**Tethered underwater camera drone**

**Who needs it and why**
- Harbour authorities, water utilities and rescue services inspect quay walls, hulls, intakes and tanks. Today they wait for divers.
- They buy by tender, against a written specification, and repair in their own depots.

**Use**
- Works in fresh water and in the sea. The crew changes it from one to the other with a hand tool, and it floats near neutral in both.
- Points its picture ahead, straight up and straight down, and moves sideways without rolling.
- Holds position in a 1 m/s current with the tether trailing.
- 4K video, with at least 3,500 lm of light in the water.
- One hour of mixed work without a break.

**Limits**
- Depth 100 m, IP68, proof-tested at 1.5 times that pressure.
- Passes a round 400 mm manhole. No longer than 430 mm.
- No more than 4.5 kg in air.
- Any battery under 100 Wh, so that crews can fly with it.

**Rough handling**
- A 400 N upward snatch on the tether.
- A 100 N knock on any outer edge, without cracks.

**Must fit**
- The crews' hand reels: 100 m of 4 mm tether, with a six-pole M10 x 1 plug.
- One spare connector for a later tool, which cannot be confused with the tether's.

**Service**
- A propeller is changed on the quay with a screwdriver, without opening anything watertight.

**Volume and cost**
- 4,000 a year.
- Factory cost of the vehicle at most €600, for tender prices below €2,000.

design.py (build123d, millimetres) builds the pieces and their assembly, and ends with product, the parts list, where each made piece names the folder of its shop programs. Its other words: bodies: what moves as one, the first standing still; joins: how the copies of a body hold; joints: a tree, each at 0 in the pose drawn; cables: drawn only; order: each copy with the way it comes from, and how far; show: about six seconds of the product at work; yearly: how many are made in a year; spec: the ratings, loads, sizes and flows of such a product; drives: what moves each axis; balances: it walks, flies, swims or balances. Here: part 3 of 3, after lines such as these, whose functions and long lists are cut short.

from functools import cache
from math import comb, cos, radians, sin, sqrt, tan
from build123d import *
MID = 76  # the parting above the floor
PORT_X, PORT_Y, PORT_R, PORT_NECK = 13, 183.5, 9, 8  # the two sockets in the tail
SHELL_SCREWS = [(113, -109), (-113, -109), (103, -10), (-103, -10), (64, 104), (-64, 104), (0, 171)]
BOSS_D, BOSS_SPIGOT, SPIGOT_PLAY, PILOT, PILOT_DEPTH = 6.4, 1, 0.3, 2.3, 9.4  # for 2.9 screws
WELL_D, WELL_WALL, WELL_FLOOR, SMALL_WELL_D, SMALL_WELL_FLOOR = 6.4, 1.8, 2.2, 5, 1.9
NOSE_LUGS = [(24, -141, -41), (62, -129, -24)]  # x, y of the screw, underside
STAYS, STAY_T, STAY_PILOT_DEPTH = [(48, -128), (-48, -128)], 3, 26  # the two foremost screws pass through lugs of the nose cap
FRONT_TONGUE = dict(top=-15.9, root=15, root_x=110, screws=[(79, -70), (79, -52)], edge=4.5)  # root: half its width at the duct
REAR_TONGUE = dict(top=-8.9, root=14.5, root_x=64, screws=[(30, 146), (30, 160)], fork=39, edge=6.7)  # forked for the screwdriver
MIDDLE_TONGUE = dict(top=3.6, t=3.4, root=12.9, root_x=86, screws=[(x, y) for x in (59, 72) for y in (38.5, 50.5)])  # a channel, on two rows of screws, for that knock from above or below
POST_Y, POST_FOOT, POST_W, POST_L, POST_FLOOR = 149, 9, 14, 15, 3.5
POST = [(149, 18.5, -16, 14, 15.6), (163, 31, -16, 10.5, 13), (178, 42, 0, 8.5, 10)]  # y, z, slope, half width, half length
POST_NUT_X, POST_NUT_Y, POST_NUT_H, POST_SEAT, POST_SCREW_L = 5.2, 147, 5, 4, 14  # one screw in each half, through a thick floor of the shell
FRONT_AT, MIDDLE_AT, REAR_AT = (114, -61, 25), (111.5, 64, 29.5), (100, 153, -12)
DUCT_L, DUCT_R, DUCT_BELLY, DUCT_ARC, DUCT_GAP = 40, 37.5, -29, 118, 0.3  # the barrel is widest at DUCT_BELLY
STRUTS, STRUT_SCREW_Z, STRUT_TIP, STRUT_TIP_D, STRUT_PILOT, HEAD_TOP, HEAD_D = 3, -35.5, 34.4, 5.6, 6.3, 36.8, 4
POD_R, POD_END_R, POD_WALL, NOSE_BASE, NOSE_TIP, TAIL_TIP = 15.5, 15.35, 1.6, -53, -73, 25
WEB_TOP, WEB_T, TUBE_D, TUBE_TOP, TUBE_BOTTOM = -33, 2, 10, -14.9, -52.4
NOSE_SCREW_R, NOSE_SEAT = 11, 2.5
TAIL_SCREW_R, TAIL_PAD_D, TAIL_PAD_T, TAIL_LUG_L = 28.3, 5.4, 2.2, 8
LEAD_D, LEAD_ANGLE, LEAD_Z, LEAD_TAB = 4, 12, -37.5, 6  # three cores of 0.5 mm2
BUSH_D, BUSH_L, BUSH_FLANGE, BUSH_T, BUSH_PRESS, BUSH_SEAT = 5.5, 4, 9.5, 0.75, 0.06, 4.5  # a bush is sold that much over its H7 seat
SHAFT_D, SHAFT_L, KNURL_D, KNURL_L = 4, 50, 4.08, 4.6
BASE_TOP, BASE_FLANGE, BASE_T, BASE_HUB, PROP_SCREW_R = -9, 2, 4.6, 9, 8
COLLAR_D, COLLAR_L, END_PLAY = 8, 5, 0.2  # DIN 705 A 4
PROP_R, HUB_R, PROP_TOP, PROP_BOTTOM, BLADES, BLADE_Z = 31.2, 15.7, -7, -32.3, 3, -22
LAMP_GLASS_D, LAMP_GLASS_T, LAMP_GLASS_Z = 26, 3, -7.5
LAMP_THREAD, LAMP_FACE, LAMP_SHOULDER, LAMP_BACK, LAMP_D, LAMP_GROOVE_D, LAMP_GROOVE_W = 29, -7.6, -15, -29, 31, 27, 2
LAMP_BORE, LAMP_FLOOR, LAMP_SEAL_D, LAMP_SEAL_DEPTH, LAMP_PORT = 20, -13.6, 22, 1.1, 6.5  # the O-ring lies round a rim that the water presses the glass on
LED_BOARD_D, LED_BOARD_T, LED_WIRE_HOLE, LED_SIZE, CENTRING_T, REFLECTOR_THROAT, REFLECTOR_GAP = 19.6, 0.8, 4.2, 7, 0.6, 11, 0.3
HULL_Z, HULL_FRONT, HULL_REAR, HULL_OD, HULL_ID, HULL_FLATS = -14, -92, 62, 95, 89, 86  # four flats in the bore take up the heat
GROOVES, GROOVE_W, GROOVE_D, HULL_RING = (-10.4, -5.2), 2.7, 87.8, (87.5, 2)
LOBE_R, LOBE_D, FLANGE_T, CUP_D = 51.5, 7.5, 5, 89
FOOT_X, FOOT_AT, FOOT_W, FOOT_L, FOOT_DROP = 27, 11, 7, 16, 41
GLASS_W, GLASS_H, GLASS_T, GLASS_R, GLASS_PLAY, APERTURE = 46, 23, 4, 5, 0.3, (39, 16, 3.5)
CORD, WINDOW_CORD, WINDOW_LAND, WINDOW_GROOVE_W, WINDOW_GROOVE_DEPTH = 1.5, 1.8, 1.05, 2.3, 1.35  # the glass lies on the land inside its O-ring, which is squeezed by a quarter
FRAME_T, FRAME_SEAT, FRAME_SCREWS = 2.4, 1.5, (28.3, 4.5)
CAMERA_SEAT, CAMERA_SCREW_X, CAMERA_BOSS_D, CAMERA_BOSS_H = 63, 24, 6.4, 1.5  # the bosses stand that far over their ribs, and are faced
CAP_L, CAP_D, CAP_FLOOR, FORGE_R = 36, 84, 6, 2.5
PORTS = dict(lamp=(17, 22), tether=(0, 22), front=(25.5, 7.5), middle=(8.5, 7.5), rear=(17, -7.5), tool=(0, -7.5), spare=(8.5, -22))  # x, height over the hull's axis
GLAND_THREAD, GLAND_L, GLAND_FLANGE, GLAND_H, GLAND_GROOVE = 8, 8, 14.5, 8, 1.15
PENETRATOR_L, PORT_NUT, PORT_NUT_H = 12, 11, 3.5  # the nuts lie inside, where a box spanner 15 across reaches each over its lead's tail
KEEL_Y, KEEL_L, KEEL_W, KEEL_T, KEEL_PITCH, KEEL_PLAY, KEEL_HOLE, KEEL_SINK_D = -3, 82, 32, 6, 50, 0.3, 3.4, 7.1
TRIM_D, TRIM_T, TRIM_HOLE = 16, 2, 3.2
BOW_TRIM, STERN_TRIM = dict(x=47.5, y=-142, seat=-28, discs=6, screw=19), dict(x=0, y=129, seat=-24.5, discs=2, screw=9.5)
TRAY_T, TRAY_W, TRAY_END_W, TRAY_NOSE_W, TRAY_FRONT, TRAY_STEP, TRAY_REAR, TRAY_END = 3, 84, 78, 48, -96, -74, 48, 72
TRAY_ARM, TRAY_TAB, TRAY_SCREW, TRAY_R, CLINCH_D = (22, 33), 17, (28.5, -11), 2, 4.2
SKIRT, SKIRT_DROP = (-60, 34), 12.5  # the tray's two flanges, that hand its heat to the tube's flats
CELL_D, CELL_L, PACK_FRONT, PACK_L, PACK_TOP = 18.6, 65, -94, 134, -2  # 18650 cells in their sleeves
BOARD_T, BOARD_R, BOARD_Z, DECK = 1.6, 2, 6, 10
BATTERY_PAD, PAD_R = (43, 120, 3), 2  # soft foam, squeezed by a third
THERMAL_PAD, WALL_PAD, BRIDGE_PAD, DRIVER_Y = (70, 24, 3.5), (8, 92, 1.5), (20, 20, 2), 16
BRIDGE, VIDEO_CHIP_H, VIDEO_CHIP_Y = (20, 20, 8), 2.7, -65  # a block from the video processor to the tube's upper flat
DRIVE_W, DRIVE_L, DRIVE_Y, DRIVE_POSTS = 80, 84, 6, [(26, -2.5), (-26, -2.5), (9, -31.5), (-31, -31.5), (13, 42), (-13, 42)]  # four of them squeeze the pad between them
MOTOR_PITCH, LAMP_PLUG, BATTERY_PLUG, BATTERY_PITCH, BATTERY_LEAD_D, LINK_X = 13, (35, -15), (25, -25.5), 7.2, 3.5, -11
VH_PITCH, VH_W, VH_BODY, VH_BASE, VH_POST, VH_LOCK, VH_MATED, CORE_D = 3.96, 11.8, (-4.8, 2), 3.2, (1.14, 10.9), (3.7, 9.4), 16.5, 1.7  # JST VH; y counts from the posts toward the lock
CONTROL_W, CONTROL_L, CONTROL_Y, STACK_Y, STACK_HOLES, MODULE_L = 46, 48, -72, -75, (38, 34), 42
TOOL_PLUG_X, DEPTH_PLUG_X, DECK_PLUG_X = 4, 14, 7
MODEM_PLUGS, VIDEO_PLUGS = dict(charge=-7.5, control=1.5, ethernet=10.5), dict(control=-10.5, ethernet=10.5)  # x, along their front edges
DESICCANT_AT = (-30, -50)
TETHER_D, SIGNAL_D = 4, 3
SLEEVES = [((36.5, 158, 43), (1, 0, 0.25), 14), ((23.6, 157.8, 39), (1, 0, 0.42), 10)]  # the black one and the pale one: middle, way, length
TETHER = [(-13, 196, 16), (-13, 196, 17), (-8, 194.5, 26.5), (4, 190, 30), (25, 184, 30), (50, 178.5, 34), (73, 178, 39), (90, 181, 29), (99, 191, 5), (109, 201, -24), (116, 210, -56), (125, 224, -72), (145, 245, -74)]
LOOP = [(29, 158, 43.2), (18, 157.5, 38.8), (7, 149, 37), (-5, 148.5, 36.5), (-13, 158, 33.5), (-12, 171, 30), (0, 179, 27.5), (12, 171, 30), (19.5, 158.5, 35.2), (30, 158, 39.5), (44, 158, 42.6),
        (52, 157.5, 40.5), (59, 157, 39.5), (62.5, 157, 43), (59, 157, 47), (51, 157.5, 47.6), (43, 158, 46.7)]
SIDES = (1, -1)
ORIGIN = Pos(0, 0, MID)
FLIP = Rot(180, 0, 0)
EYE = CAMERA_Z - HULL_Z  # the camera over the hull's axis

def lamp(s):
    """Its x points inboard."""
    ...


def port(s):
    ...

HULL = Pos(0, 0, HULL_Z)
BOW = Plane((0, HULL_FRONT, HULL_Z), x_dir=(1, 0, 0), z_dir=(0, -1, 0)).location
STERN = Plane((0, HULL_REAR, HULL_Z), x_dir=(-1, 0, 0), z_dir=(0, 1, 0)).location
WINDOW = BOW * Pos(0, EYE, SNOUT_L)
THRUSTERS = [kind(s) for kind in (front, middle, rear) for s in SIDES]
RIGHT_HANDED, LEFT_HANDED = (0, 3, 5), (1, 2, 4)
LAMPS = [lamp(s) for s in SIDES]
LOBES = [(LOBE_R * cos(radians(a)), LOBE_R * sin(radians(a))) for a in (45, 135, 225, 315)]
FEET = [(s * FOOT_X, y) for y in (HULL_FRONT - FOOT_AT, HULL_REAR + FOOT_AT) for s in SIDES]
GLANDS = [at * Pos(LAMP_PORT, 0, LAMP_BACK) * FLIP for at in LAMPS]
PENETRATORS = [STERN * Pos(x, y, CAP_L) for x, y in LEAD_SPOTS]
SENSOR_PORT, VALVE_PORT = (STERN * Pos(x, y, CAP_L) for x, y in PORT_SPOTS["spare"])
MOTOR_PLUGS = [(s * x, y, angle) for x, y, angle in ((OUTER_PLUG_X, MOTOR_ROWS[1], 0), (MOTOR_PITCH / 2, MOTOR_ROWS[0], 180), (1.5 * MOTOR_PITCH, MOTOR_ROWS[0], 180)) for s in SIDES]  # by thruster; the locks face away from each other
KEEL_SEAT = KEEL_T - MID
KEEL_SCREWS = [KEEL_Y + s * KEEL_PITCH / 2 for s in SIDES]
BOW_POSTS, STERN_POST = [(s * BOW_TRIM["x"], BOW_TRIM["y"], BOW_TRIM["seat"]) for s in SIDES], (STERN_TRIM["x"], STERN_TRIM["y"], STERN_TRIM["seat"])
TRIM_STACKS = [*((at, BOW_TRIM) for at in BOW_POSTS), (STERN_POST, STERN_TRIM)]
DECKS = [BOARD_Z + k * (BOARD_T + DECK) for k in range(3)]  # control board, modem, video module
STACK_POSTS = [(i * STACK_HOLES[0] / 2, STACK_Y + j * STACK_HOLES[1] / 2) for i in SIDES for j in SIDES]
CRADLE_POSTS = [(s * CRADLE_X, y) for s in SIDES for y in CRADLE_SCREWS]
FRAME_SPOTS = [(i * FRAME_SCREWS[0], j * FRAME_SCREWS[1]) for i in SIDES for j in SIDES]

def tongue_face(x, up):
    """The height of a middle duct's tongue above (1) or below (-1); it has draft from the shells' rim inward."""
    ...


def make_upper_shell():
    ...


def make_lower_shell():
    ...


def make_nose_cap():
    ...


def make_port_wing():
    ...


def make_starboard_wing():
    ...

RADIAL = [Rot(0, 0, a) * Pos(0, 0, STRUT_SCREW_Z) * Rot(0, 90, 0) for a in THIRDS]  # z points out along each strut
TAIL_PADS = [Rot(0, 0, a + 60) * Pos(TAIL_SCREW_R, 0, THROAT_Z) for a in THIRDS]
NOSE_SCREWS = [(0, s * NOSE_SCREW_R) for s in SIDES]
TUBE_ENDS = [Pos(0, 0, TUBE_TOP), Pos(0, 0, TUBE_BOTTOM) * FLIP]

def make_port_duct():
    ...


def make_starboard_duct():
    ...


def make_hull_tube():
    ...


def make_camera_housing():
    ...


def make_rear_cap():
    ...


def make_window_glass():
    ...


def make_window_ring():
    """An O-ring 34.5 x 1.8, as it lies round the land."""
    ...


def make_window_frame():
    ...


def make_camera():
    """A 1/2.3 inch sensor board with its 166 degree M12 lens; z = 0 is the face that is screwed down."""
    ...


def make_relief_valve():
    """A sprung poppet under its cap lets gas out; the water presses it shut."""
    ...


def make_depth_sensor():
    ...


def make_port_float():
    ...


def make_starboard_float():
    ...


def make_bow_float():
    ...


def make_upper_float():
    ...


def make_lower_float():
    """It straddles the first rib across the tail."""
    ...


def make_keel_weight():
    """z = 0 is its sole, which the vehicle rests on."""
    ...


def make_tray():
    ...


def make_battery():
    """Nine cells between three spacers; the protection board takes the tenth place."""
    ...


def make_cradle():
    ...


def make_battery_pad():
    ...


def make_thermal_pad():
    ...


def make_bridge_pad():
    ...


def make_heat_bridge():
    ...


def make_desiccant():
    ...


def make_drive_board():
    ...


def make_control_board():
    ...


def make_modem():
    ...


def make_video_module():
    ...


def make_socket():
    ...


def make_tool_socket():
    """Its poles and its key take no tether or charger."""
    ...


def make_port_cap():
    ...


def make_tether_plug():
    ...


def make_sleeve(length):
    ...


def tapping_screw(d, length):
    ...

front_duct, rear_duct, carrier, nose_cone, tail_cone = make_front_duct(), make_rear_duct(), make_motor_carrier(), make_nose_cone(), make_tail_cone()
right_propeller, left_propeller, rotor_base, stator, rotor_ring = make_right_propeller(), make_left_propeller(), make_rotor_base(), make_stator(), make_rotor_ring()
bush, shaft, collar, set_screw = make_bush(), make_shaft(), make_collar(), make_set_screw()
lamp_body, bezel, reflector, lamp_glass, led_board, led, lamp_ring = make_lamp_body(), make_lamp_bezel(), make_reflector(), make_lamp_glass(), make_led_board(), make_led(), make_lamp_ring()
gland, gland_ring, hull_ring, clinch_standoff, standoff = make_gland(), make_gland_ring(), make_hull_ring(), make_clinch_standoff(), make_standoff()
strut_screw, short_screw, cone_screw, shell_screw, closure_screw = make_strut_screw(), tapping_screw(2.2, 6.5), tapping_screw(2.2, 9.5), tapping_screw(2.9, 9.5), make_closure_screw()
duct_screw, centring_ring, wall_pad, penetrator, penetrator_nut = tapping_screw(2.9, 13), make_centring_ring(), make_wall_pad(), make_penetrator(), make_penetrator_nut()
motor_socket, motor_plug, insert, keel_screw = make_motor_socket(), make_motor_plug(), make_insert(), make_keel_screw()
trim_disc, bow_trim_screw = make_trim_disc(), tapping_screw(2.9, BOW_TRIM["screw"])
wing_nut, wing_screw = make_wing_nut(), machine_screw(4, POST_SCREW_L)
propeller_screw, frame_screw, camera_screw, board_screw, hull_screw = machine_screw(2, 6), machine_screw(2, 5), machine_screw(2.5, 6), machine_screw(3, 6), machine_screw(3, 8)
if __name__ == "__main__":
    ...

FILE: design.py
    pods, lamps, hull, ends = [ORIGIN * at for at in THRUSTERS], [ORIGIN * at for at in LAMPS], ORIGIN * HULL, (ORIGIN * BOW, ORIGIN * STERN)
    tether_sleeve, loop_sleeve = (Plane(at, x_dir=Vector(way).cross(Vector(0, 1, 0)), z_dir=way).location * make_sleeve(length) for at, way, length in SLEEVES)
    collar_at = Pos(0, 0, TUBE_BOTTOM - BUSH_T - END_PLAY - COLLAR_L / 2)
    assembly = Compound(children=[
        ORIGIN * make_lower_shell(),  # Lower shell-1
        ORIGIN * make_upper_shell(),  # Upper shell-1
        ORIGIN * make_nose_cap(),  # Nose cap-1
        *[ORIGIN * Pos(x, y, -BOSS_SPIGOT - WELL_FLOOR) * FLIP * shell_screw for x, y in SHELL_SCREWS],  # Shell screw
        *[ORIGIN * Pos(x, y, -STAY_T / 2 - WELL_FLOOR) * FLIP * duct_screw for x, y in STAYS],  # Stay screw
        *[ORIGIN * Pos(s * x, y, z - SMALL_WELL_FLOOR) * FLIP * short_screw for x, y, z in NOSE_LUGS for s in SIDES],  # Nose screw
        ORIGIN * make_port_wing(),  # Port wing-1
        ORIGIN * make_starboard_wing(),  # Starboard wing-1
        *[ORIGIN * Pos(s * POST_NUT_X, POST_NUT_Y, POST_FOOT + POST_FLOOR + 0.06) * wing_nut for s in SIDES],  # Wing post nut
        *[ORIGIN * Pos(s * POST_NUT_X, POST_NUT_Y, POST_FOOT - POST_SEAT) * FLIP * wing_screw for s in SIDES],  # Wing post screw
        *[at * front_duct for at in pods[:2]],  # Front duct
        pods[2] * make_port_duct(),  # Port duct-1
        pods[3] * make_starboard_duct(),  # Starboard duct-1
        *[at * rear_duct for at in pods[4:]],  # Rear duct
        *[ORIGIN * Pos(s * x, y, tongue["top"]) * duct_screw for tongue in (FRONT_TONGUE, REAR_TONGUE) for s in SIDES for x, y in tongue["screws"]],  # Lower duct screw
        *[ORIGIN * Pos(s * x, y, tongue_face(x, -1)) * FLIP * duct_screw for s in SIDES for x, y in MIDDLE_TONGUE["screws"]],  # Upper duct screw

        *[at * carrier for at in pods],  # Motor carrier
        *[at * arm * Pos(0, 0, HEAD_TOP) * strut_screw for at in pods for arm in RADIAL],  # Strut screw
        *[at * end * bush for at in pods for end in TUBE_ENDS],  # Bush
        *[at * stator for at in pods],  # Stator
        *[at * rotor_ring for at in pods],  # Magnet ring
        *[at * rotor_base for at in pods],  # Rotor base
        *[at * Pos(0, 0, BASE_TOP - SHAFT_L) * shaft for at in pods],  # Shaft
        *[at * collar_at * collar for at in pods],  # Shaft collar
        *[at * collar_at * Rot(0, 90, 0) * Pos(0, 0, SHAFT_D / 2 + 3) * set_screw for at in pods],  # Set screw
        *[pods[k] * right_propeller for k in RIGHT_HANDED],  # Right propeller
        *[pods[k] * left_propeller for k in LEFT_HANDED],  # Left propeller
        *[at * Pos(s * PROP_SCREW_R, 0, PROP_TOP) * propeller_screw for at in pods for s in SIDES],  # Propeller screw
        *[at * nose_cone for at in pods],  # Nose cone
        *[at * Pos(x, y, NOSE_BASE - NOSE_SEAT) * FLIP * cone_screw for at in pods for x, y in NOSE_SCREWS],  # Nose cone screw
        *[at * tail_cone for at in pods],  # Tail cone
        *[at * lug * Pos(0, 0, TAIL_PAD_T) * cone_screw for at in pods for lug in TAIL_PADS],  # Tail cone screw
        *[at * lamp_body for at in lamps],  # Lamp body
        *[at * Pos(0, 0, LAMP_FLOOR) * led_board for at in lamps],  # LED board
        *[at * Pos(0, 0, LAMP_FLOOR + LED_BOARD_T) * led for at in lamps],  # LED
        *[at * Pos(0, 0, LAMP_FLOOR + LED_BOARD_T) * centring_ring for at in lamps],  # Centring ring
        *[at * reflector for at in lamps],  # Reflector
        *[at * Pos(0, 0, (LAMP_FACE - LAMP_SEAL_DEPTH + LAMP_GLASS_Z) / 2) * lamp_ring for at in lamps],  # Lamp O-ring
        *[at * Pos(0, 0, LAMP_GLASS_Z) * lamp_glass for at in lamps],  # Lamp glass
        *[at * bezel for at in lamps],  # Lamp bezel
        ORIGIN * STERN * Pos(0, 0, HULL_FRONT - HULL_REAR) * make_hull_tube(),  # Hull tube-1
        ORIGIN * BOW * make_camera_housing(),  # Camera housing-1
        ORIGIN * STERN * make_rear_cap(),  # Rear cap-1
        *[end * Pos(0, 0, z + GROOVE_W / 2) * hull_ring for end in ends for z in GROOVES],  # Hull O-ring
        *[end * Pos(x, y, FLANGE_T) * closure_screw for end in ends for x, y in LOBES],  # Closure screw
        *[hull * Pos(x, y, -FOOT_DROP - WELL_FLOOR) * FLIP * hull_screw for x, y in FEET],  # Foot screw
        ORIGIN * make_port_float(),  # Port float-1
        ORIGIN * make_starboard_float(),  # Starboard float-1
        ORIGIN * make_upper_float(),  # Upper float-1
        ORIGIN * make_lower_float(),  # Lower float-1
        ORIGIN * make_bow_float(),  # Bow float-1
        ORIGIN * Pos(0, KEEL_Y, KEEL_SEAT - KEEL_T) * make_keel_weight(),  # Keel weight-1
        *[ORIGIN * Pos(0, y, KEEL_SEAT) * FLIP * insert for y in KEEL_SCREWS],  # Keel insert
        *[ORIGIN * Pos(0, y, KEEL_SEAT - KEEL_T + KEEL_SINK_D / 2 - 3.36) * FLIP * keel_screw for y in KEEL_SCREWS],  # Keel screw
        *[ORIGIN * Pos(at) * Pos(0, 0, k * TRIM_T) * trim_disc for at, stack in TRIM_STACKS for k in range(stack["discs"])],  # Trim disc
        *[ORIGIN * Pos(at) * Pos(0, 0, BOW_TRIM["discs"] * TRIM_T) * bow_trim_screw for at in BOW_POSTS],  # Bow trim screw
        ORIGIN * Pos(STERN_POST) * Pos(0, 0, STERN_TRIM["discs"] * TRIM_T) * tapping_screw(2.9, STERN_TRIM["screw"]),  # Stern trim screw-1
        ORIGIN * WINDOW * Pos(0, 0, -GLASS_T - WINDOW_GROOVE_DEPTH / 2) * make_window_ring(),  # Window O-ring-1
        ORIGIN * WINDOW * make_window_glass(),  # Window glass-1
        ORIGIN * WINDOW * make_window_frame(),  # Window frame-1
        *[ORIGIN * WINDOW * Pos(x, y, FRAME_SEAT) * frame_screw for x, y in FRAME_SPOTS],  # Frame screw
        ORIGIN * BOW * Pos(0, EYE, CAMERA_SEAT) * make_camera(),  # Camera-1
        *[ORIGIN * BOW * Pos(s * CAMERA_SCREW_X, EYE, CAMERA_SEAT - BOARD_T) * FLIP * camera_screw for s in SIDES],  # Camera screw
        *[ORIGIN * at * gland for at in GLANDS],  # Feedthrough
        ORIGIN * SENSOR_PORT * make_depth_sensor(),  # Depth sensor-1
        ORIGIN * VALVE_PORT * make_relief_valve(),  # Relief valve-1
        *[ORIGIN * at * penetrator for at in PENETRATORS],  # Penetrator
        *[ORIGIN * at * Pos(0, 0, -CAP_FLOOR) * FLIP * penetrator_nut for at in PENETRATORS],  # Penetrator nut
        *[ORIGIN * at * Pos(0, 0, GLAND_GROOVE / 2) * gland_ring for at in (*GLANDS, SENSOR_PORT, VALVE_PORT, *PENETRATORS)],  # Port O-ring
        hull * make_tray(),  # Tray-1
        *[hull * Pos(s * TRAY_SCREW[0], TRAY_END - TRAY_T, TRAY_SCREW[1]) * Rot(90, 0, 0) * hull_screw for s in SIDES],  # Tray screw
        *[hull * Pos(x, y) * clinch_standoff for x, y in DRIVE_POSTS + STACK_POSTS],  # Clinch standoff
        hull * make_battery(),  # Battery-1
        hull * Pos(0, PACK_FRONT + PACK_L / 2, -BATTERY_PAD[2]) * make_battery_pad(),  # Battery pad-1
        hull * make_cradle(),  # Battery cradle-1
        *[hull * Pos(x, y, TRAY_T) * shell_screw for x, y in CRADLE_POSTS],  # Cradle screw
        hull * Pos(0, DRIVER_Y, TRAY_T) * make_thermal_pad(),  # Thermal pad-1
        *[hull * Pos(s * TRAY_W / 2, sum(SKIRT) / 2, -(TRAY_T + SKIRT_DROP) / 2) * Rot(0, s * 90, 0) * wall_pad for s in SIDES],  # Wall pad
        hull * Pos(0, DRIVE_Y, BOARD_Z) * make_drive_board(),  # Drive board-1
        *[hull * Pos(x, y, BOARD_Z + BOARD_T) * Rot(0, 0, angle) * motor_socket for x, y, angle in MOTOR_PLUGS],  # Motor socket
        *[hull * Pos(x, y, BOARD_Z + BOARD_T) * Rot(0, 0, angle) * motor_plug for x, y, angle in MOTOR_PLUGS],  # Motor plug
        hull * Pos(0, CONTROL_Y, DECKS[0]) * make_control_board(),  # Control board-1
        hull * Pos(0, STACK_Y, DECKS[1]) * make_modem(),  # Tether modem-1
        hull * Pos(0, STACK_Y, DECKS[2]) * make_video_module(),  # Video module-1
        hull * Pos(0, VIDEO_CHIP_Y, DECKS[2] + BOARD_T + VIDEO_CHIP_H) * make_heat_bridge(),  # Heat bridge-1
        hull * Pos(0, VIDEO_CHIP_Y, DECKS[2] + BOARD_T + VIDEO_CHIP_H + BRIDGE[2]) * make_bridge_pad(),  # Bridge pad-1
        *[hull * Pos(x, y, z + BOARD_T) * standoff for z in DECKS[:2] for x, y in STACK_POSTS],  # Standoff
        *[hull * Pos(x, y, z + BOARD_T) * board_screw for z, posts in ((BOARD_Z, DRIVE_POSTS), (DECKS[2], STACK_POSTS)) for x, y in posts],  # Board screw
        hull * Pos(*DESICCANT_AT, TRAY_T) * make_desiccant(),  # Desiccant-1
        ORIGIN * port(-1) * make_socket(),  # Socket-1
        ORIGIN * port(1) * make_tool_socket(),  # Tool socket-1
        ORIGIN * port(1) * make_port_cap(),  # Tool port cap-1
        ORIGIN * port(-1) * make_tether_plug(),  # Tether plug-1
        ORIGIN * tether_sleeve,  # Tether sleeve-1
        ORIGIN * loop_sleeve,  # Loop sleeve-1
    ])


# ======== Cables
def cable(d, finish, *corners, radius=None):
    """Straight runs between the corners, with a bend of three diameters or more at each."""
    points, r = [ORIGIN.position + Vector(c) for c in corners], radius or 3.1 * d
    ways = [(b - a).normalized() for a, b in zip(points, points[1:])]
    through = [(points[0], ways[0])]
    for corner, before, after in zip(points[1:], ways, ways[1:]):
        half = radians(before.get_angle(after)) / 2
        through += [(corner - before * r * tan(half), before), (corner + (after - before).normalized() * r * (1 / cos(half) - 1), (before + after).normalized()), (corner + after * r * tan(half), after)]
    through.append((points[-1], ways[-1]))
    return {"d": d, "finish": finish, "through": [["frame", [round(v, 2) for v in p], [round(v, 3) for v in way]] for p, way in through]}


def slack_cable(d, finish, points, closed=False):
    """A cable that lies in free curves through the points."""
    points = [ORIGIN.position + Vector(p) for p in points]
    beside = [points[-1], *points, *points[:2]] if closed else [2 * points[0] - points[1], *points, 2 * points[-1] - points[-2]]
    return {"d": d, "finish": finish, "through": [["frame", list(p), [round(v, 3) for v in ((p - a) * (b - p).length ** 2 + (b - p) * (p - a).length ** 2).normalized()]] for a, p, b in zip(beside, beside[1:], beside[2:])]}


def dry(x, y, h):
    """A point in the hull; h counts from its axis."""
    return x, y, HULL_Z + h


def in_port(name, s, *ys):
    x, h = PORTS[name]
    return [dry(s * x, y, h) for y in ys]


def motor_lead(k):
    """From the stator along its strut's trough, through the duct, and round behind the rear cap into its penetrator."""
    name, s = ("front", "middle", "rear")[k // 2], SIDES[k % 2]
    along = THRUSTERS[k] * Rot(0, 0, LEAD_ANGLE)
    start, out = ((along * Pos(r, 0, LEAD_Z)).position for r in (11, (42, 42, 50, 46.5, 43, 52.5)[k]))
    wet, turn = {
        "front": ([(s * 69.5, FRONT_AT[1] + s * 3.5 - 1.5, -22), (s * 70.5, -45, -21), (s * 71, -18, -13.5), (s * 71, 63, -10.2), (s * 50.5, 91, -6.5), (s * 50.5, LEAD_TURN, -6.5)], LEAD_TURN),
        "middle": ([*([(-75.5, out.Y, out.Z)] if s < 0 else []), (s * 75.5, 65, -9), (s * 55.5, 93, -6.5), (s * 55.5, LEAD_TURN + 4.5, -6.5)], LEAD_TURN + 4.5),
        "rear": ([(17, 131, -21.5)] if s > 0 else [(-38.5, 137.5, -19.5), (-17, 125, -21.5)], None)}[name]
    return cable(LEAD_D, "black rubber", start, out, *wet, *in_port(name, s, *([turn] if turn else []), PENETRATOR_END))


def motor_tail(k):
    """One of the lead's three cores, without the jacket, from the penetrator up and over into the plug."""
    name, s, (x, y, angle) = ("front", "middle", "rear")[k // 2], SIDES[k % 2], MOTOR_PLUGS[k]
    y, top = y + (1 if angle else -1) * 1.4, BOARD_Z + BOARD_T + VH_MATED
    over = top + 3.2 * CORE_D
    way = {"front": [dry(x, 66, PORTS[name][1]), dry(x, y + 9, over)], "middle": [dry(x, 72, PORTS[name][1]), dry(x, 50, over)], "rear": [dry(s * 15, 76, PORTS[name][1]), dry(s * 13, 48, over)]}[name]
    return cable(CORE_D, "black plastic", *in_port(name, s, PENETRATOR_END), *way, dry(x, y, over), dry(x, y, top))


def lamp_lead(s):
    x, y, h = s * LAMP_PLUG[0], DRIVE_Y + LAMP_PLUG[1], PORTS["lamp"][1]
    return cable(LEAD_D, "black rubber", *((lamp(s) * Pos(LAMP_PORT, 0, z)).position for z in (LAMP_FLOOR, -42)), (s * 71, -70, -5.5), (s * 71, 63, -5.5), (s * 51, 91, -1.5), (s * 51, LEAD_TURN, -1.5),
                 *in_port("lamp", s, LEAD_TURN, 80), dry(s * 15, 56, OVER_PLUGS), dry(s * 15, 29, OVER_PLUGS), dry(x - s * 3, y + 19, h + 3), dry(x - s * 2, y, h + 3), dry(x, y, BOARD_Z + BOARD_T + 2))


def battery_lead(s, finish):
    side, turn, h = s * (BATTERY_LEAD_D + 0.1) / 2, PACK_FRONT - 11, BOARD_Z + BOARD_T + 4.2
    x = BATTERY_PLUG[0] + s * BATTERY_PITCH / 2
    return cable(BATTERY_LEAD_D, finish, dry(22 + side, PACK_FRONT, -10), dry(22 + side, turn, -10), dry(27 + side, turn, h), dry(27 + side, -52, h), dry(x, -42, h), dry(x, DRIVE_Y + BATTERY_PLUG[1], h))


def deck_loop(start, end, reach):
    """Between the front edges of two decks; an end is x and the deck."""
    y, ends = STACK_Y - MODULE_L / 2, [(x, DECKS[deck] + PLUG_H) for x, deck in (start, end)]
    return cable(1.5, "white plastic", *(dry(x, y - out, h) for (x, h), outs in zip(ends, ((0, reach), (reach, 0))) for out in outs))


CONTROL_EDGE, DRIVE_EDGE, PLUG_H = CONTROL_Y + CONTROL_L / 2, DRIVE_Y - DRIVE_L / 2, BOARD_T + 2
PENETRATOR_END, LEAD_TURN, OVER_PLUGS = HULL_REAR + CAP_L - PENETRATOR_L, 119.5, 34


# ======== Product
def copies(name, first, count=1):
    return [f"{name}-{n}" for n in range(first, first + count)]


def made(folder, material, finish, **more):
    return {"folder": folder, "material": material, "finish": finish, **more}


def thread(male, d, pitch, start, end, x=0, y=0):
    return {"male": male, "d": d, "pitch": pitch, "from": [x, y, start], "to": [x, y, end]}


def put(what, way, travel, at=Location()):
    """A step of the order; the way is given in the frame of the place."""
    return {"put": what, "from": [round(v, 4) for v in (at * Pos(way)).position - at.position], "travel": travel}


def propeller_of(k):
    return f"Right propeller-{RIGHT_HANDED.index(k) + 1}" if k in RIGHT_HANDED else f"Left propeller-{LEFT_HANDED.index(k) + 1}"


def thruster_steps(k):
    n, at, fore, aft = k + 1, THRUSTERS[k], (0, 0, -1), (0, 0, 1)
    rotor = [{"put": [f"Rotor base-{n}"]}, put([f"Shaft-{n}"], fore, 10, at), put([f"Magnet ring-{n}"], fore, 50, at), put([propeller_of(k)], aft, 30, at), put(copies("Propeller screw", 2 * k + 1, 2), aft, 10, at)]
    pod = [{"put": [f"Motor carrier-{n}"]}, put([f"Bush-{2 * n - 1}"], aft, 10, at), put([f"Bush-{2 * n}"], fore, 10, at), put([f"Stator-{n}"], aft, 30, at),
           {"group": f"rotor {n}", "steps": rotor}, put([f"@rotor {n}"], aft, 55, at), put([f"Shaft collar-{n}"], fore, 10, at), put([f"Set screw-{n}"], (1, 0, 0), 15, at),
           put([f"Nose cone-{n}"], fore, 15, at), put(copies("Nose cone screw", 2 * k + 1, 2), fore, 25, at)]
    steps = [{"put": [DUCTS[k]]}, {"group": f"pod {n}", "steps": pod}, put([f"@pod {n}"], fore, 45, at),
             *(put([f"Strut screw-{3 * k + j + 1}"], aft, 10, at * arm) for j, arm in enumerate(RADIAL)), put([f"Tail cone-{n}"], aft, 15, at), put(copies("Tail cone screw", 3 * k + 1, 3), aft, 15, at)]
    return {"group": f"thruster {n}", "steps": steps}


def port_steps(ring, name, at):
    return [put([f"Port O-ring-{ring}"], (0, 0, 1), 10, at), put([name], (0, 0, 1), 15, at)]


def lamp_steps(n):
    at = LAMPS[n - 1]
    stack = [put([f"{name}-{n}"], (0, 0, 1), 20, at) for name in ("LED board", "LED", "Centring ring", "Reflector", "Lamp O-ring", "Lamp glass", "Lamp bezel")]
    return {"group": f"lamp {n}", "steps": [{"put": [f"Lamp body-{n}"]}, *port_steps(n, f"Feedthrough-{n}", GLANDS[n - 1]), *stack]}


def trim_steps():
    discs = sum(stack["discs"] for _, stack in TRIM_STACKS)
    return [*(put([name], ABOVE, 45) for name in copies("Trim disc", 1, discs)), put([*copies("Bow trim screw", 1, 2), "Stern trim screw-1"], ABOVE, 45)]


DUCTS = ["Front duct-1", "Front duct-2", "Port duct-1", "Starboard duct-1", "Rear duct-1", "Rear duct-2"]
AXES = [f"{side} {place}" for place in ("front", "middle", "rear") for side in ("port", "starboard")]
ABOVE, BELOW, AHEAD, ASTERN = (0, 0, 1), (0, 0, -1), (0, -1, 0), (0, 1, 0)
WHITE, BLACK, ANODISED, FOAM = "#e9ecf1 plastic", "black plastic", "#18181a anodised", "#d9cf9c foam"
PBT = "PBT-GF30"  # it does not swell in water
MOTOR = "flooded brushless outer-rotor motor kit 2215, 600 KV, 12 V, 0.13 N m at 8.2 A in water, epoxy coated, with its lead"
M8 = [thread(True, GLAND_THREAD, 1, 0, -GLAND_L)]

product = {
    "name": "Underwater camera drone with six thrusters",
    "yearly": 4000,
    "pieces": {
        "Lower shell": made("lower_shell", "PC-ABS", WHITE),
        "Upper shell": made("upper_shell", "PC-ABS", WHITE),
        "Nose cap": made("nose_cap", "PC-ABS", WHITE),
        "Port wing": made("port_wing", "PC-ABS", WHITE),
        "Starboard wing": made("starboard_wing", "PC-ABS", WHITE),
        "Front duct": made("front_duct", "PC-ABS", WHITE),
        "Port duct": made("port_duct", "PC-ABS", WHITE),
        "Starboard duct": made("starboard_duct", "PC-ABS", WHITE),
        "Rear duct": made("rear_duct", "PC-ABS", WHITE),
        "Motor carrier": made("motor_carrier", PBT, BLACK),
        "Nose cone": made("nose_cone", PBT, BLACK),
        "Tail cone": made("tail_cone", PBT, BLACK),
        "Right propeller": made("right_propeller", PBT, BLACK),
        "Left propeller": made("left_propeller", PBT, BLACK),
        "Rotor base": made("rotor_base", "aluminium 6061-T6", ANODISED),
        "Lamp body": made("lamp_body", "aluminium 6061-T6", ANODISED, threads=[thread(True, LAMP_THREAD, 1, LAMP_FACE - LAMP_SEAL_DEPTH, LAMP_SHOULDER + 2)]),
        "Lamp bezel": made("lamp_bezel", "aluminium 6061-T6", ANODISED, threads=[thread(False, LAMP_THREAD, 1, LAMP_SHOULDER, LAMP_GLASS_Z - 1.5)]),
        "Reflector": made("reflector", "aluminium 6061-T6", "polished aluminium"),
        "Hull tube": made("hull_tube", "aluminium 6063-T6", ANODISED),
        "Camera housing": made("camera_housing", "aluminium 6061-T6", ANODISED),
        "Rear cap": made("rear_cap", "aluminium 6061-T6", ANODISED),
        "Window frame": made("window_frame", PBT, BLACK),
        "Port float": made("port_float", "foam", FOAM),
        "Starboard float": made("starboard_float", "foam", FOAM),
        "Upper float": made("upper_float", "foam", FOAM),
        "Lower float": made("lower_float", "foam", FOAM),
        "Bow float": made("bow_float", "foam", FOAM),
        "Keel weight": made("keel_weight", "stainless steel 316", "stainless steel"),
        "Trim disc": made("trim_disc", "stainless steel 316", "stainless steel"),
        "Tray": made("tray", "aluminium 5052-H32", "aluminium"),
        "Battery cradle": made("cradle", "ABS V0", BLACK),
        "Battery pad": made("battery_pad", "foam", "dark grey foam"),
        **{name: made(name.lower().replace(" ", "_"), "silicone", "#6f9fc8 rubber") for name in ("Thermal pad", "Wall pad", "Bridge pad")},
        "Heat bridge": made("heat_bridge", "aluminium 6063-T6", "aluminium"),
        "Drive board": made("drive_board", "FR4", "green"),
        "Control board": made("control_board", "FR4", "green"),
        "LED board": made("led_board", "FR4", "white"),
        "Stator": {"bought": MOTOR, "material": "laminated silicon steel and copper under epoxy", "finish": "copper", "grams": 33},
        "Magnet ring": {"bought": MOTOR, "material": "stainless steel ring with neodymium magnets", "finish": "nickel", "grams": 22.5},
        "Bush": {"bought": "flanged plain bush 4 x 5.5 x 4, flange 9.5, plastic", "material": "filled PPS with solid lubricant, for use under water", "finish": "dark grey plastic", "grams": 0.12},
        "Shaft": {"bought": "ground motor shaft 4 x 50, knurled at one end", "material": "stainless steel 316", "finish": "stainless steel", "grams": 5},
        "Shaft collar": {"bought": "shaft collar DIN 705 A 4", "material": "stainless steel 316", "finish": "stainless steel", "grams": 1.4,
                         "threads": [{"male": False, "d": 2.5, "pitch": 0.45, "from": [COLLAR_D / 2, 0, 0], "to": [SHAFT_D / 2, 0, 0]}]},
        "LED": {"bought": "power LED XHP70, 6 V, 4.8 A at most, 2500 lm at 2.8 A, 5500 K", "material": "ceramic and silicone", "finish": "#f2c230 plastic", "grams": 0.2},
        "Centring ring": {"bought": "insulating centring ring for a 7070 LED and an 11 mm reflector throat", "material": "PBT", "finish": "white plastic", "grams": 0.1},
        "Lamp glass": {"bought": "toughened glass disc 26 x 3, ground to 3 +0.1/-0 thick", "material": "glass", "finish": "clear", "grams": 4},
        "Window glass": {"bought": "toughened glass window 46 x 23, ground to 4 +-0.05, coated", "material": "glass", "finish": "clear", "grams": 10.4},
        "Camera": {"bought": "camera module 4K, 1/2.3 inch, 166 degree M12 lens", "material": "glass-epoxy, plastic and glass", "finish": BLACK, "grams": 18},
        "Video module": {"bought": "4K video processor module with 64 GB, Ethernet and heat spreader, 5 V 4 W", "material": "glass-epoxy and aluminium", "finish": "dark green", "grams": 22},
        "Tether modem": {"bought": "power-line Ethernet modem module with charge pass-through, 5 V 2 W", "material": "glass-epoxy", "finish": "dark blue", "grams": 18},
        "Battery": {"bought": "lithium-ion pack 3S3P 18650, 10.8 V 9 Ah 97 Wh, 30 A, with protection board, wake input, 40 A fuse, thermistor and XT60 lead", "material": "steel-cased cells", "finish": "#2f6fc0 plastic", "grams": 480},
        "Desiccant": {"bought": "silica gel sachet 1 g, self-adhesive", "material": "silica gel in paper", "finish": "white", "grams": 1.2},
        "Feedthrough": {"bought": "potted cable penetrator M8 x 1 for 3 to 4 mm cable", "material": "anodised aluminium", "finish": "#a82020 anodised", "grams": 3, "threads": M8},
        "Depth sensor": {"bought": "depth and temperature sensor 30 bar, M8 x 1, 3.3 V", "material": "anodised aluminium", "finish": "#a82020 anodised", "grams": 4, "threads": M8},
        "Relief valve": {"bought": "pressure relief valve M8 x 1, opens at 0.7 bar from inside, holds 30 bar from outside, takes the vacuum test's adapter", "material": "anodised aluminium",
                         "finish": "#a82020 anodised", "grams": 4, "threads": M8},
        "Penetrator": {"bought": "potted cable penetrator M8 x 1 x 12 for 3 to 4 mm cable, 30 bar", "material": "anodised aluminium", "finish": "#a82020 anodised", "grams": 3,
                       "threads": [thread(True, GLAND_THREAD, 1, 0, -PENETRATOR_L)]},
        "Penetrator nut": {"bought": "thin hexagon nut M8 x 1, 11 across flats", "material": "anodised aluminium", "finish": "#a82020 anodised", "grams": 0.5, "threads": [thread(False, GLAND_THREAD, 1, 0, PORT_NUT_H)]},
        "Motor socket": {"bought": "upright locking header JST B3P-VH, three poles of 10 A", "material": "PA66 and tinned brass", "finish": "white plastic", "grams": 0.9},
        "Motor plug": {"bought": "locking plug JST VHR-3N with crimp contacts, three poles of 10 A", "material": "PA66 and tinned phosphor bronze", "finish": "white plastic", "grams": 1.2},
        "Keel insert": {"bought": "INSERT M3x4", "material": "stainless steel 316", "finish": "stainless steel"},
        **{name: {"bought": kind, "material": "stainless steel 316", "finish": "stainless steel", "grams": 8, "threads": [thread(True, 10, 1, 6.5, 1.6)]}
           for name, kind in (("Socket", "sealed six-pole panel socket M10 x 1, key A"), ("Tool socket", "sealed three-pole panel socket M10 x 1, key B"))},
        "Tool port cap": {"bought": "sealing cap M10 x 1", "material": "acetal", "finish": BLACK, "grams": 1, "threads": [thread(False, 10, 1, 1.6, 7)]},
        "Tether plug": {"bought": "sealed six-pole angled plug M10 x 1, key A, moulded on the tether", "material": "polyurethane", "finish": BLACK, "grams": 7, "threads": [thread(False, 10, 1, 1.6, 7)]},
        "Tether sleeve": {"bought": "heat-shrink sleeve 9 x 14", "material": "rubber", "finish": "black rubber", "grams": 0.7},
        "Loop sleeve": {"bought": "heat-shrink sleeve 9 x 10", "material": "rubber", "finish": "#d9dad4 rubber", "grams": 0.5},
        "Hull O-ring": {"bought": "ORING 87.5x2", "material": "rubber NBR"},
        "Lamp O-ring": {"bought": "ORING 22x1.5", "material": "silicone"},
        "Window O-ring": {"bought": "O-ring 34.5 x 1.8, 70 Shore A", "material": "rubber NBR", "finish": "black rubber", "grams": 0.36},
        "Port O-ring": {"bought": "ORING 8x1.5", "material": "rubber NBR"},
        "Strut screw": {"bought": "countersunk thread-forming screw for plastics 2.2 x 8", "material": "stainless steel 316", "finish": "stainless steel", "grams": 0.25, "threads": [thread(True, 2.2, -1, -1, -8)]},
        "Clinch standoff": {"bought": "STANDOFF M3x6"},
        "Standoff": {"bought": "male-female hexagon standoff M3 x 10 + 6, 5.5 across flats, brass", "material": "brass", "finish": "brass", "grams": 2.23,
                     "threads": [thread(True, 3, 0.5, -0.75, -6), thread(False, 3, 0.5, DECK, DECK - 6)]},
        **{name: {"bought": size, "material": "stainless steel 316", "finish": "stainless steel"} for name, size in {
            "Shell screw": "TAPPING 2.9x9.5", "Stay screw": "TAPPING 2.9x13", "Lower duct screw": "TAPPING 2.9x13", "Upper duct screw": "TAPPING 2.9x13", "Cradle screw": "TAPPING 2.9x9.5",
            "Nose screw": "TAPPING 2.2x6.5", "Tail cone screw": "TAPPING 2.2x9.5", "Nose cone screw": "TAPPING 2.2x9.5",
            "Propeller screw": "ISO7045 M2x6", "Frame screw": "ISO7045 M2x5", "Camera screw": "ISO7045 M2.5x6", "Board screw": "ISO7045 M3x6", "Foot screw": "ISO7045 M3x8", "Tray screw": "ISO7045 M3x8",
            "Keel screw": "ISO10642 M3x10", "Bow trim screw": f"TAPPING 2.9x{BOW_TRIM['screw']}", "Stern trim screw": f"TAPPING 2.9x{STERN_TRIM['screw']}",
            "Wing post screw": f"ISO7045 M4x{POST_SCREW_L}", "Wing post nut": "ISO10511 M4", "Closure screw": "ISO4762 M3x12", "Set screw": "ISO4026 M2.5x3"}.items()},
    },
    "bodies": {"frame": ["Lower shell-1"], **{f"{axis} rotor": [propeller_of(k), *(f"{name}-{k + 1}" for name in ("Magnet ring", "Rotor base", "Shaft", "Shaft collar", "Set screw")), *copies("Propeller screw", 2 * k + 1, 2)]
                                              for k, axis in enumerate(AXES)}},
    "joins": [["Port wing-1", "Starboard wing-1", "glue"], ["Port float-1", "Hull tube-1", "glue"], ["Starboard float-1", "Hull tube-1", "glue"], ["Desiccant-1", "Tray-1", "glue"], ["Battery pad-1", "Tray-1", "glue"], ["Thermal pad-1", "Tray-1", "glue"],
              ["Wall pad-1", "Tray-1", "glue"], ["Wall pad-2", "Tray-1", "glue"], ["Heat bridge-1", "Video module-1", "glue"], ["Bridge pad-1", "Heat bridge-1", "glue"],  # the bridge with thermal epoxy
              *([f"Clinch standoff-{n}", "Tray-1", "press"] for n in range(1, len(DRIVE_POSTS + STACK_POSTS) + 1)),
              ["Upper float-1", "Upper shell-1", "glue"], ["Bow float-1", "Upper shell-1", "glue"], ["Lower float-1", "Lower shell-1", "glue"], *([f"Keel insert-{n}", "Lower shell-1", "press"] for n in (1, 2)),  # pressed in hot
              *(join for n in range(1, 7) for join in ([f"Motor socket-{n}", "Drive board-1", "solder"], [f"Motor plug-{n}", f"Motor socket-{n}", "snap"])),
              *([f"{a}-{n}", f"{b}-{n}", how] for n in (1, 2) for a, b, how in (("LED", "LED board", "solder"), ("LED board", "Lamp body", "glue"), ("Reflector", "Lamp body", "glue"))),  # the board with thermal epoxy
              *([f"Set screw-{n}", f"Shaft collar-{n}", "glue"] for n in range(1, 7)), *([f"Propeller screw-{n}", f"Rotor base-{(n + 1) // 2}", "glue"] for n in range(1, 13)),
              *([f"Bush-{n}", f"Motor carrier-{(n + 1) // 2}", "press"] for n in range(1, 13)),
              *([f"{a}-{n}", f"{b}-{n}", how] for n in range(1, 7) for a, b, how in (("Stator", "Motor carrier", "glue"), ("Magnet ring", "Rotor base", "glue"), ("Shaft", "Rotor base", "press")))],
    "joints": [{"name": axis, "type": "hinge", "on": "frame", "moves": f"{axis} rotor", "at": list((ORIGIN * at).position), "axis": list(Plane(at).z_dir)} for axis, at in zip(AXES, THRUSTERS)],
    # Direct drive. At 4,300 rpm a propeller takes 0.13 N m and pushes 18 N standing, 0.12 N m and 9 N at 1.5 m/s; the motor then needs 9.6 V.
    "drives": [{"joint": axis, "by": [f"Stator-{k + 1}", f"Magnet ring-{k + 1}"], "rated": 0.13, "peak": 0.15, "speed": 25800, "brake": False} for k, axis in enumerate(AXES)],
    "balances": True,

    # Supply rails
    #   10.8 V (9 to 12.6), 30 A: the pack, through its protection board and 40 A fuse, and two AWG 14 leads to the drive board's XT60.
    #     A shunt there reads the current, and the controller scales all thrusts down together to keep it under 30 A: three thrusters at their rating, or two with the lamps.
    #   5 V, 2 A: step-down converter on the control board, fed through a 2.5 A fuse and three cores of the link ribbon; for the video module, the camera and the modem.
    #   3.3 V, 0.25 A: a regulator on each board; for the controller, the gyro, the compass, the depth sensor, the bus switch and the current monitor.
    # On and off: the hand controller wakes the pack through the tether and the charge lead; asleep, its output is off.
    # Six motors: one sensorless controller and transistor bridge each (8.2 A, 9.4 A peak), on its own channel of the drive board's bus switch. No brakes, no encoders.
    #   VH plug and the motor's three-core lead, which runs unbroken through a potted penetrator and is bonded into its strut's trough. No contact lies in the water.
    #   The crimped contacts pass the port and the nut, and then click into their housing; a thruster is changed the same way back.
    # Two lamps: one 2.8 A current regulator and 3 A fuse each on the drive board, XH plug, penetrator, four-core lead, feedthrough in the lamp.
    #   Two of the cores carry a thermistor beside the LED, by which the controller dims the lamp and puts it out.
    # Depth sensor: a five-pole plug on the control board, which fits none of the sockets that carry 5 V.
    # Tool port: a plug on the control board, behind a 1 A fuse and a transistor that is off until the controller has found a tool and the pilot turns it on; its signal has a series resistor and clamps.
    # Video: camera, ribbon, video module, Ethernet lead, modem, tether. The control board has a serial lead to the video module and one to the modem, which also feed them.
    # Tether: socket, penetrator, modem; the charge lead runs on from the modem to the pack.
    # Stop: the pilot's lock button or a lost link lets the off line in the link ribbon go high, which turns all six bridges off.
    # The middle thrusters' leads lie loose in the shell, 90 longer than the straight way, so that the upper shell is laid beside the lower one with its thrusters on.
    "cables": [
        *(motor_lead(k) for k in range(6)), *(motor_tail(k) for k in range(6)), *(lamp_lead(s) for s in SIDES),
        cable(SIGNAL_D, "black rubber", (-PORT_X, PORT_Y - 12, 0), (-PORT_X, 162, 0), (-4, 130, 0.5), *in_port("tether", 1, 114, 80), dry(0, 56, OVER_PLUGS), dry(0, 20, OVER_PLUGS), *in_port("tether", 1, -20, STACK_Y + MODULE_L / 2)),
        cable(SIGNAL_D, "black rubber", (PORT_X, PORT_Y - 12, 0), (PORT_X, 160, 0), (4, 124, -2.5), *in_port("tool", 1, 111.5, 80), dry(0, 66, 14), dry(TOOL_PLUG_X, 48, OVER_PLUGS), dry(TOOL_PLUG_X, 20, OVER_PLUGS), dry(TOOL_PLUG_X, -22, 21),
              dry(TOOL_PLUG_X, CONTROL_EDGE + 4, BOARD_Z + PLUG_H), dry(TOOL_PLUG_X, CONTROL_EDGE, BOARD_Z + PLUG_H)),
        cable(2, "white plastic", *in_port("spare", 1, HULL_REAR + CAP_L - GLAND_L, 80), dry(10.5, 52, OVER_PLUGS), dry(9, 20, OVER_PLUGS), dry(DEPTH_PLUG_X - 1, -26, 20.5),
              dry(DEPTH_PLUG_X, CONTROL_EDGE + 4, BOARD_Z + PLUG_H), dry(DEPTH_PLUG_X, CONTROL_EDGE, BOARD_Z + PLUG_H)),
        battery_lead(-1, "red rubber"), battery_lead(1, "black rubber"),
        cable(2, "red rubber", *(dry(MODEM_PLUGS["charge"], y, DECKS[1] + PLUG_H) for y in (STACK_Y - MODULE_L / 2, PACK_FRONT - 11)), dry(0, PACK_FRONT - 11, -10), dry(0, PACK_FRONT, -10)),
        cable(1.5, "white plastic", dry(LINK_X, DRIVE_EDGE, BOARD_Z + PLUG_H), dry(LINK_X, CONTROL_EDGE, BOARD_Z + PLUG_H)),
        deck_loop((DECK_PLUG_X, 0), (MODEM_PLUGS["control"], 1), 6),
        deck_loop((-DECK_PLUG_X, 0), (VIDEO_PLUGS["control"], 2), 13),
        deck_loop((MODEM_PLUGS["ethernet"], 1), (VIDEO_PLUGS["ethernet"], 2), 7),  # the video's way to the tether
        cable(0.5, "#c8862c plastic", dry(0, HULL_FRONT - CAMERA_SEAT + BOARD_T + 3, EYE), dry(0, -140, EYE), dry(0, -104, DECKS[2] + BOARD_T + 1), dry(0, STACK_Y - 20.5, DECKS[2] + BOARD_T + 1), radius=8),
        slack_cable(TETHER_D, "#d9dad4 rubber", TETHER),
        slack_cable(TETHER_D - 0.5, "#d9dad4 rubber", LOOP, closed=True),
    ],
    "order": [
        {"put": ["Lower shell-1"]}, put(copies("Keel insert", 1, 2), BELOW, 15), put(["Lower float-1"], ABOVE, 70),
        *(thruster_steps(k) for k in range(6)), *(lamp_steps(n) for n in (1, 2)),  # each is tried in water, and from here on hangs on the rear cap by its lead
        {"group": "hull", "steps": [
            {"put": ["Rear cap-1"]},
            *(step for n, name in enumerate(["Depth sensor-1", "Relief valve-1", *copies("Penetrator", 1, len(PENETRATORS))], len(GLANDS) + 1) for step in port_steps(n, name, STERN)),
            put(copies("Penetrator nut", 1, len(PENETRATORS)), AHEAD, 50),
            put(copies("Hull O-ring", 3, 2), AHEAD, 20),
            {"group": "tray", "steps": [{"put": ["Tray-1"]}, put(copies("Clinch standoff", 1, len(DRIVE_POSTS + STACK_POSTS)), BELOW, 10), put(["Battery pad-1"], BELOW, 15), *(put([f"Wall pad-{n}"], (s, 0, 0), 10) for n, s in enumerate(SIDES, 1))]},
            put(["@tray"], AHEAD, 30), put(copies("Tray screw", 1, 2), AHEAD, 15),
            put(["Battery-1"], BELOW, 40), put(["Battery cradle-1"], BELOW, 45), put(copies("Cradle screw", 1, 4), ABOVE, 15),
            put(["Thermal pad-1", "Desiccant-1"], ABOVE, 10), {"group": "drive board", "steps": [{"put": ["Drive board-1"]}, put(copies("Motor socket", 1, 6), ABOVE, 10)]},
            put(["@drive board"], ABOVE, 10), put(["Control board-1"], ABOVE, 10), put(copies("Board screw", 1, len(DRIVE_POSTS)), ABOVE, 20), put(copies("Motor plug", 1, 6), ABOVE, 15),
            put(copies("Standoff", 1, 4), ABOVE, 10), put(["Tether modem-1"], ABOVE, 10), put(copies("Standoff", 5, 4), ABOVE, 10), put(["Video module-1"], ABOVE, 10), put(copies("Board screw", len(DRIVE_POSTS) + 1, 4), ABOVE, 10),
            put(["Heat bridge-1"], ABOVE, 10), put(["Bridge pad-1"], ABOVE, 10),
            put(["Hull tube-1"], AHEAD, 210), put(copies("Closure screw", 5, 4), ASTERN, 15),
            {"group": "bow", "steps": [
                {"put": ["Camera housing-1"]}, put(["Window O-ring-1"], AHEAD, 10), put(["Window glass-1"], AHEAD, 10), put(["Window frame-1"], AHEAD, 10), put(copies("Frame screw", 1, 4), AHEAD, 10),
                put(["Camera-1"], ASTERN, 100), put(copies("Camera screw", 1, 2), ASTERN, 90), put(copies("Hull O-ring", 1, 2), ASTERN, 20)]},
            put(["@bow"], AHEAD, 70), put(copies("Closure screw", 1, 4), AHEAD, 15),
            put(["Port float-1"], (1, 0, 0), 40), put(["Starboard float-1"], (-1, 0, 0), 40)]},
        put(["@hull"], ABOVE, 90), put(copies("Foot screw", 1, 4), BELOW, 30),
        *(put([f"@thruster {k + 1}"], (SIDES[k % 2], 0, 0), 70) for k in (0, 1, 4, 5)),
        put(copies("Lower duct screw", 1, 8), ABOVE, 30),
        *(put([f"@lamp {n}"], ABOVE, 30) for n in (1, 2)),
        put(["Socket-1", "Tool socket-1"], ABOVE, 15), *trim_steps(),
        {"group": "back", "steps": [
            {"put": ["Upper shell-1"]}, put(["Upper float-1", "Bow float-1"], BELOW, 45),
            {"group": "wing", "steps": [
                {"put": ["Port wing-1"]}, put(["Wing post nut-1"], (-1, 0, 0), 15),
                {"group": "wing half", "steps": [{"put": ["Starboard wing-1"]}, put(["Wing post nut-2"], (1, 0, 0), 15)]}, put(["@wing half"], (-1, 0, 0), 10)]},
            put(["@wing"], ABOVE, 30), put(copies("Wing post screw", 1, 2), BELOW, 20),
            *(put([f"@thruster {k + 1}"], (SIDES[k % 2], 0, 0), 50) for k in (2, 3)),
            put(copies("Upper duct screw", 1, 2 * len(MIDDLE_TONGUE["screws"])), BELOW, 15)]},
        put(["@back"], ABOVE, 70), put(copies("Shell screw", 1, 7), BELOW, 60),
        put(["Nose cap-1"], AHEAD, 70), put(copies("Nose screw", 1, 4), BELOW, 25), put(copies("Stay screw", 1, 2), BELOW, 60),
        put(["Keel weight-1"], BELOW, 15), put(copies("Keel screw", 1, 2), BELOW, 15),
        put(["Tool port cap-1", "Tether plug-1"], ASTERN, 10), put(["Loop sleeve-1"], SLEEVES[1][1], 30), put(["Tether sleeve-1"], SLEEVES[0][1], 30),
    ],
    "show": [
        {"light": True, "seconds": 0.5},
        {"move": {axis: 1080 * (-1 if k in RIGHT_HANDED else 1) for k, axis in enumerate(AXES) if "middle" not in axis}, "seconds": 1.5, "steady": True},
        {"move": {AXES[2]: 1440, AXES[3]: -1440}, "seconds": 1.5, "steady": True},
        {"move": {AXES[2]: 2160, AXES[3]: -720}, "seconds": 1, "steady": True},
        {"move": {axis: 0 for axis in AXES}, "seconds": 2, "steady": True},
    ],
    "spec": {"size": [383, 331, 143], "grams": 3900, "volts": 10.8, "watts": 97, "ip": 68, "run_hours": 1,  # the length without the tether's plug; the mean power at full movement
             "loads": [{"in": "Hull tube-1", "bar": 10},  # 100 m of water; it presses from outside
                       *({"on": name, "newtons": 200, "way": [0, 0, 1], "at": [s * 6, POST[1][0], MID + POST[1][1]]} for name, s in zip(("Port wing-1", "Starboard wing-1"), SIDES)),  # a snatch of 400 N on the tether's loop
                       *({"on": name, "newtons": 100, "way": [0, 0, 1], "at": list((ORIGIN * at * Pos(x, y, DUCT_BELLY)).position)}
                         for name, at, (x, y) in zip(DUCTS[::2], THRUSTERS[::2], ((-DUCT_R, 0), (-DUCT_R / 2, -DUCT_R * sin(radians(60))), (-DUCT_R, 0)))),  # a knock on the outboard side
                       *({"on": name, "newtons": 100, "way": [0, 0, -1], "at": [s * (MIDDLE_AT[0] + DUCT_R), MIDDLE_AT[1] + DUCT_BELLY, MID + MIDDLE_AT[2]]} for name, s in zip(DUCTS[2:4], SIDES)),  # and one from above
                       *({"on": name, "newtons": 20, "way": list(-Plane(at).z_dir), "at": list((ORIGIN * at * Pos(STRUT_TIP, 0, STRUT_SCREW_Z)).position)} for name, at in zip(DUCTS[::2], THRUSTERS[::2]))]},  # thrust
}
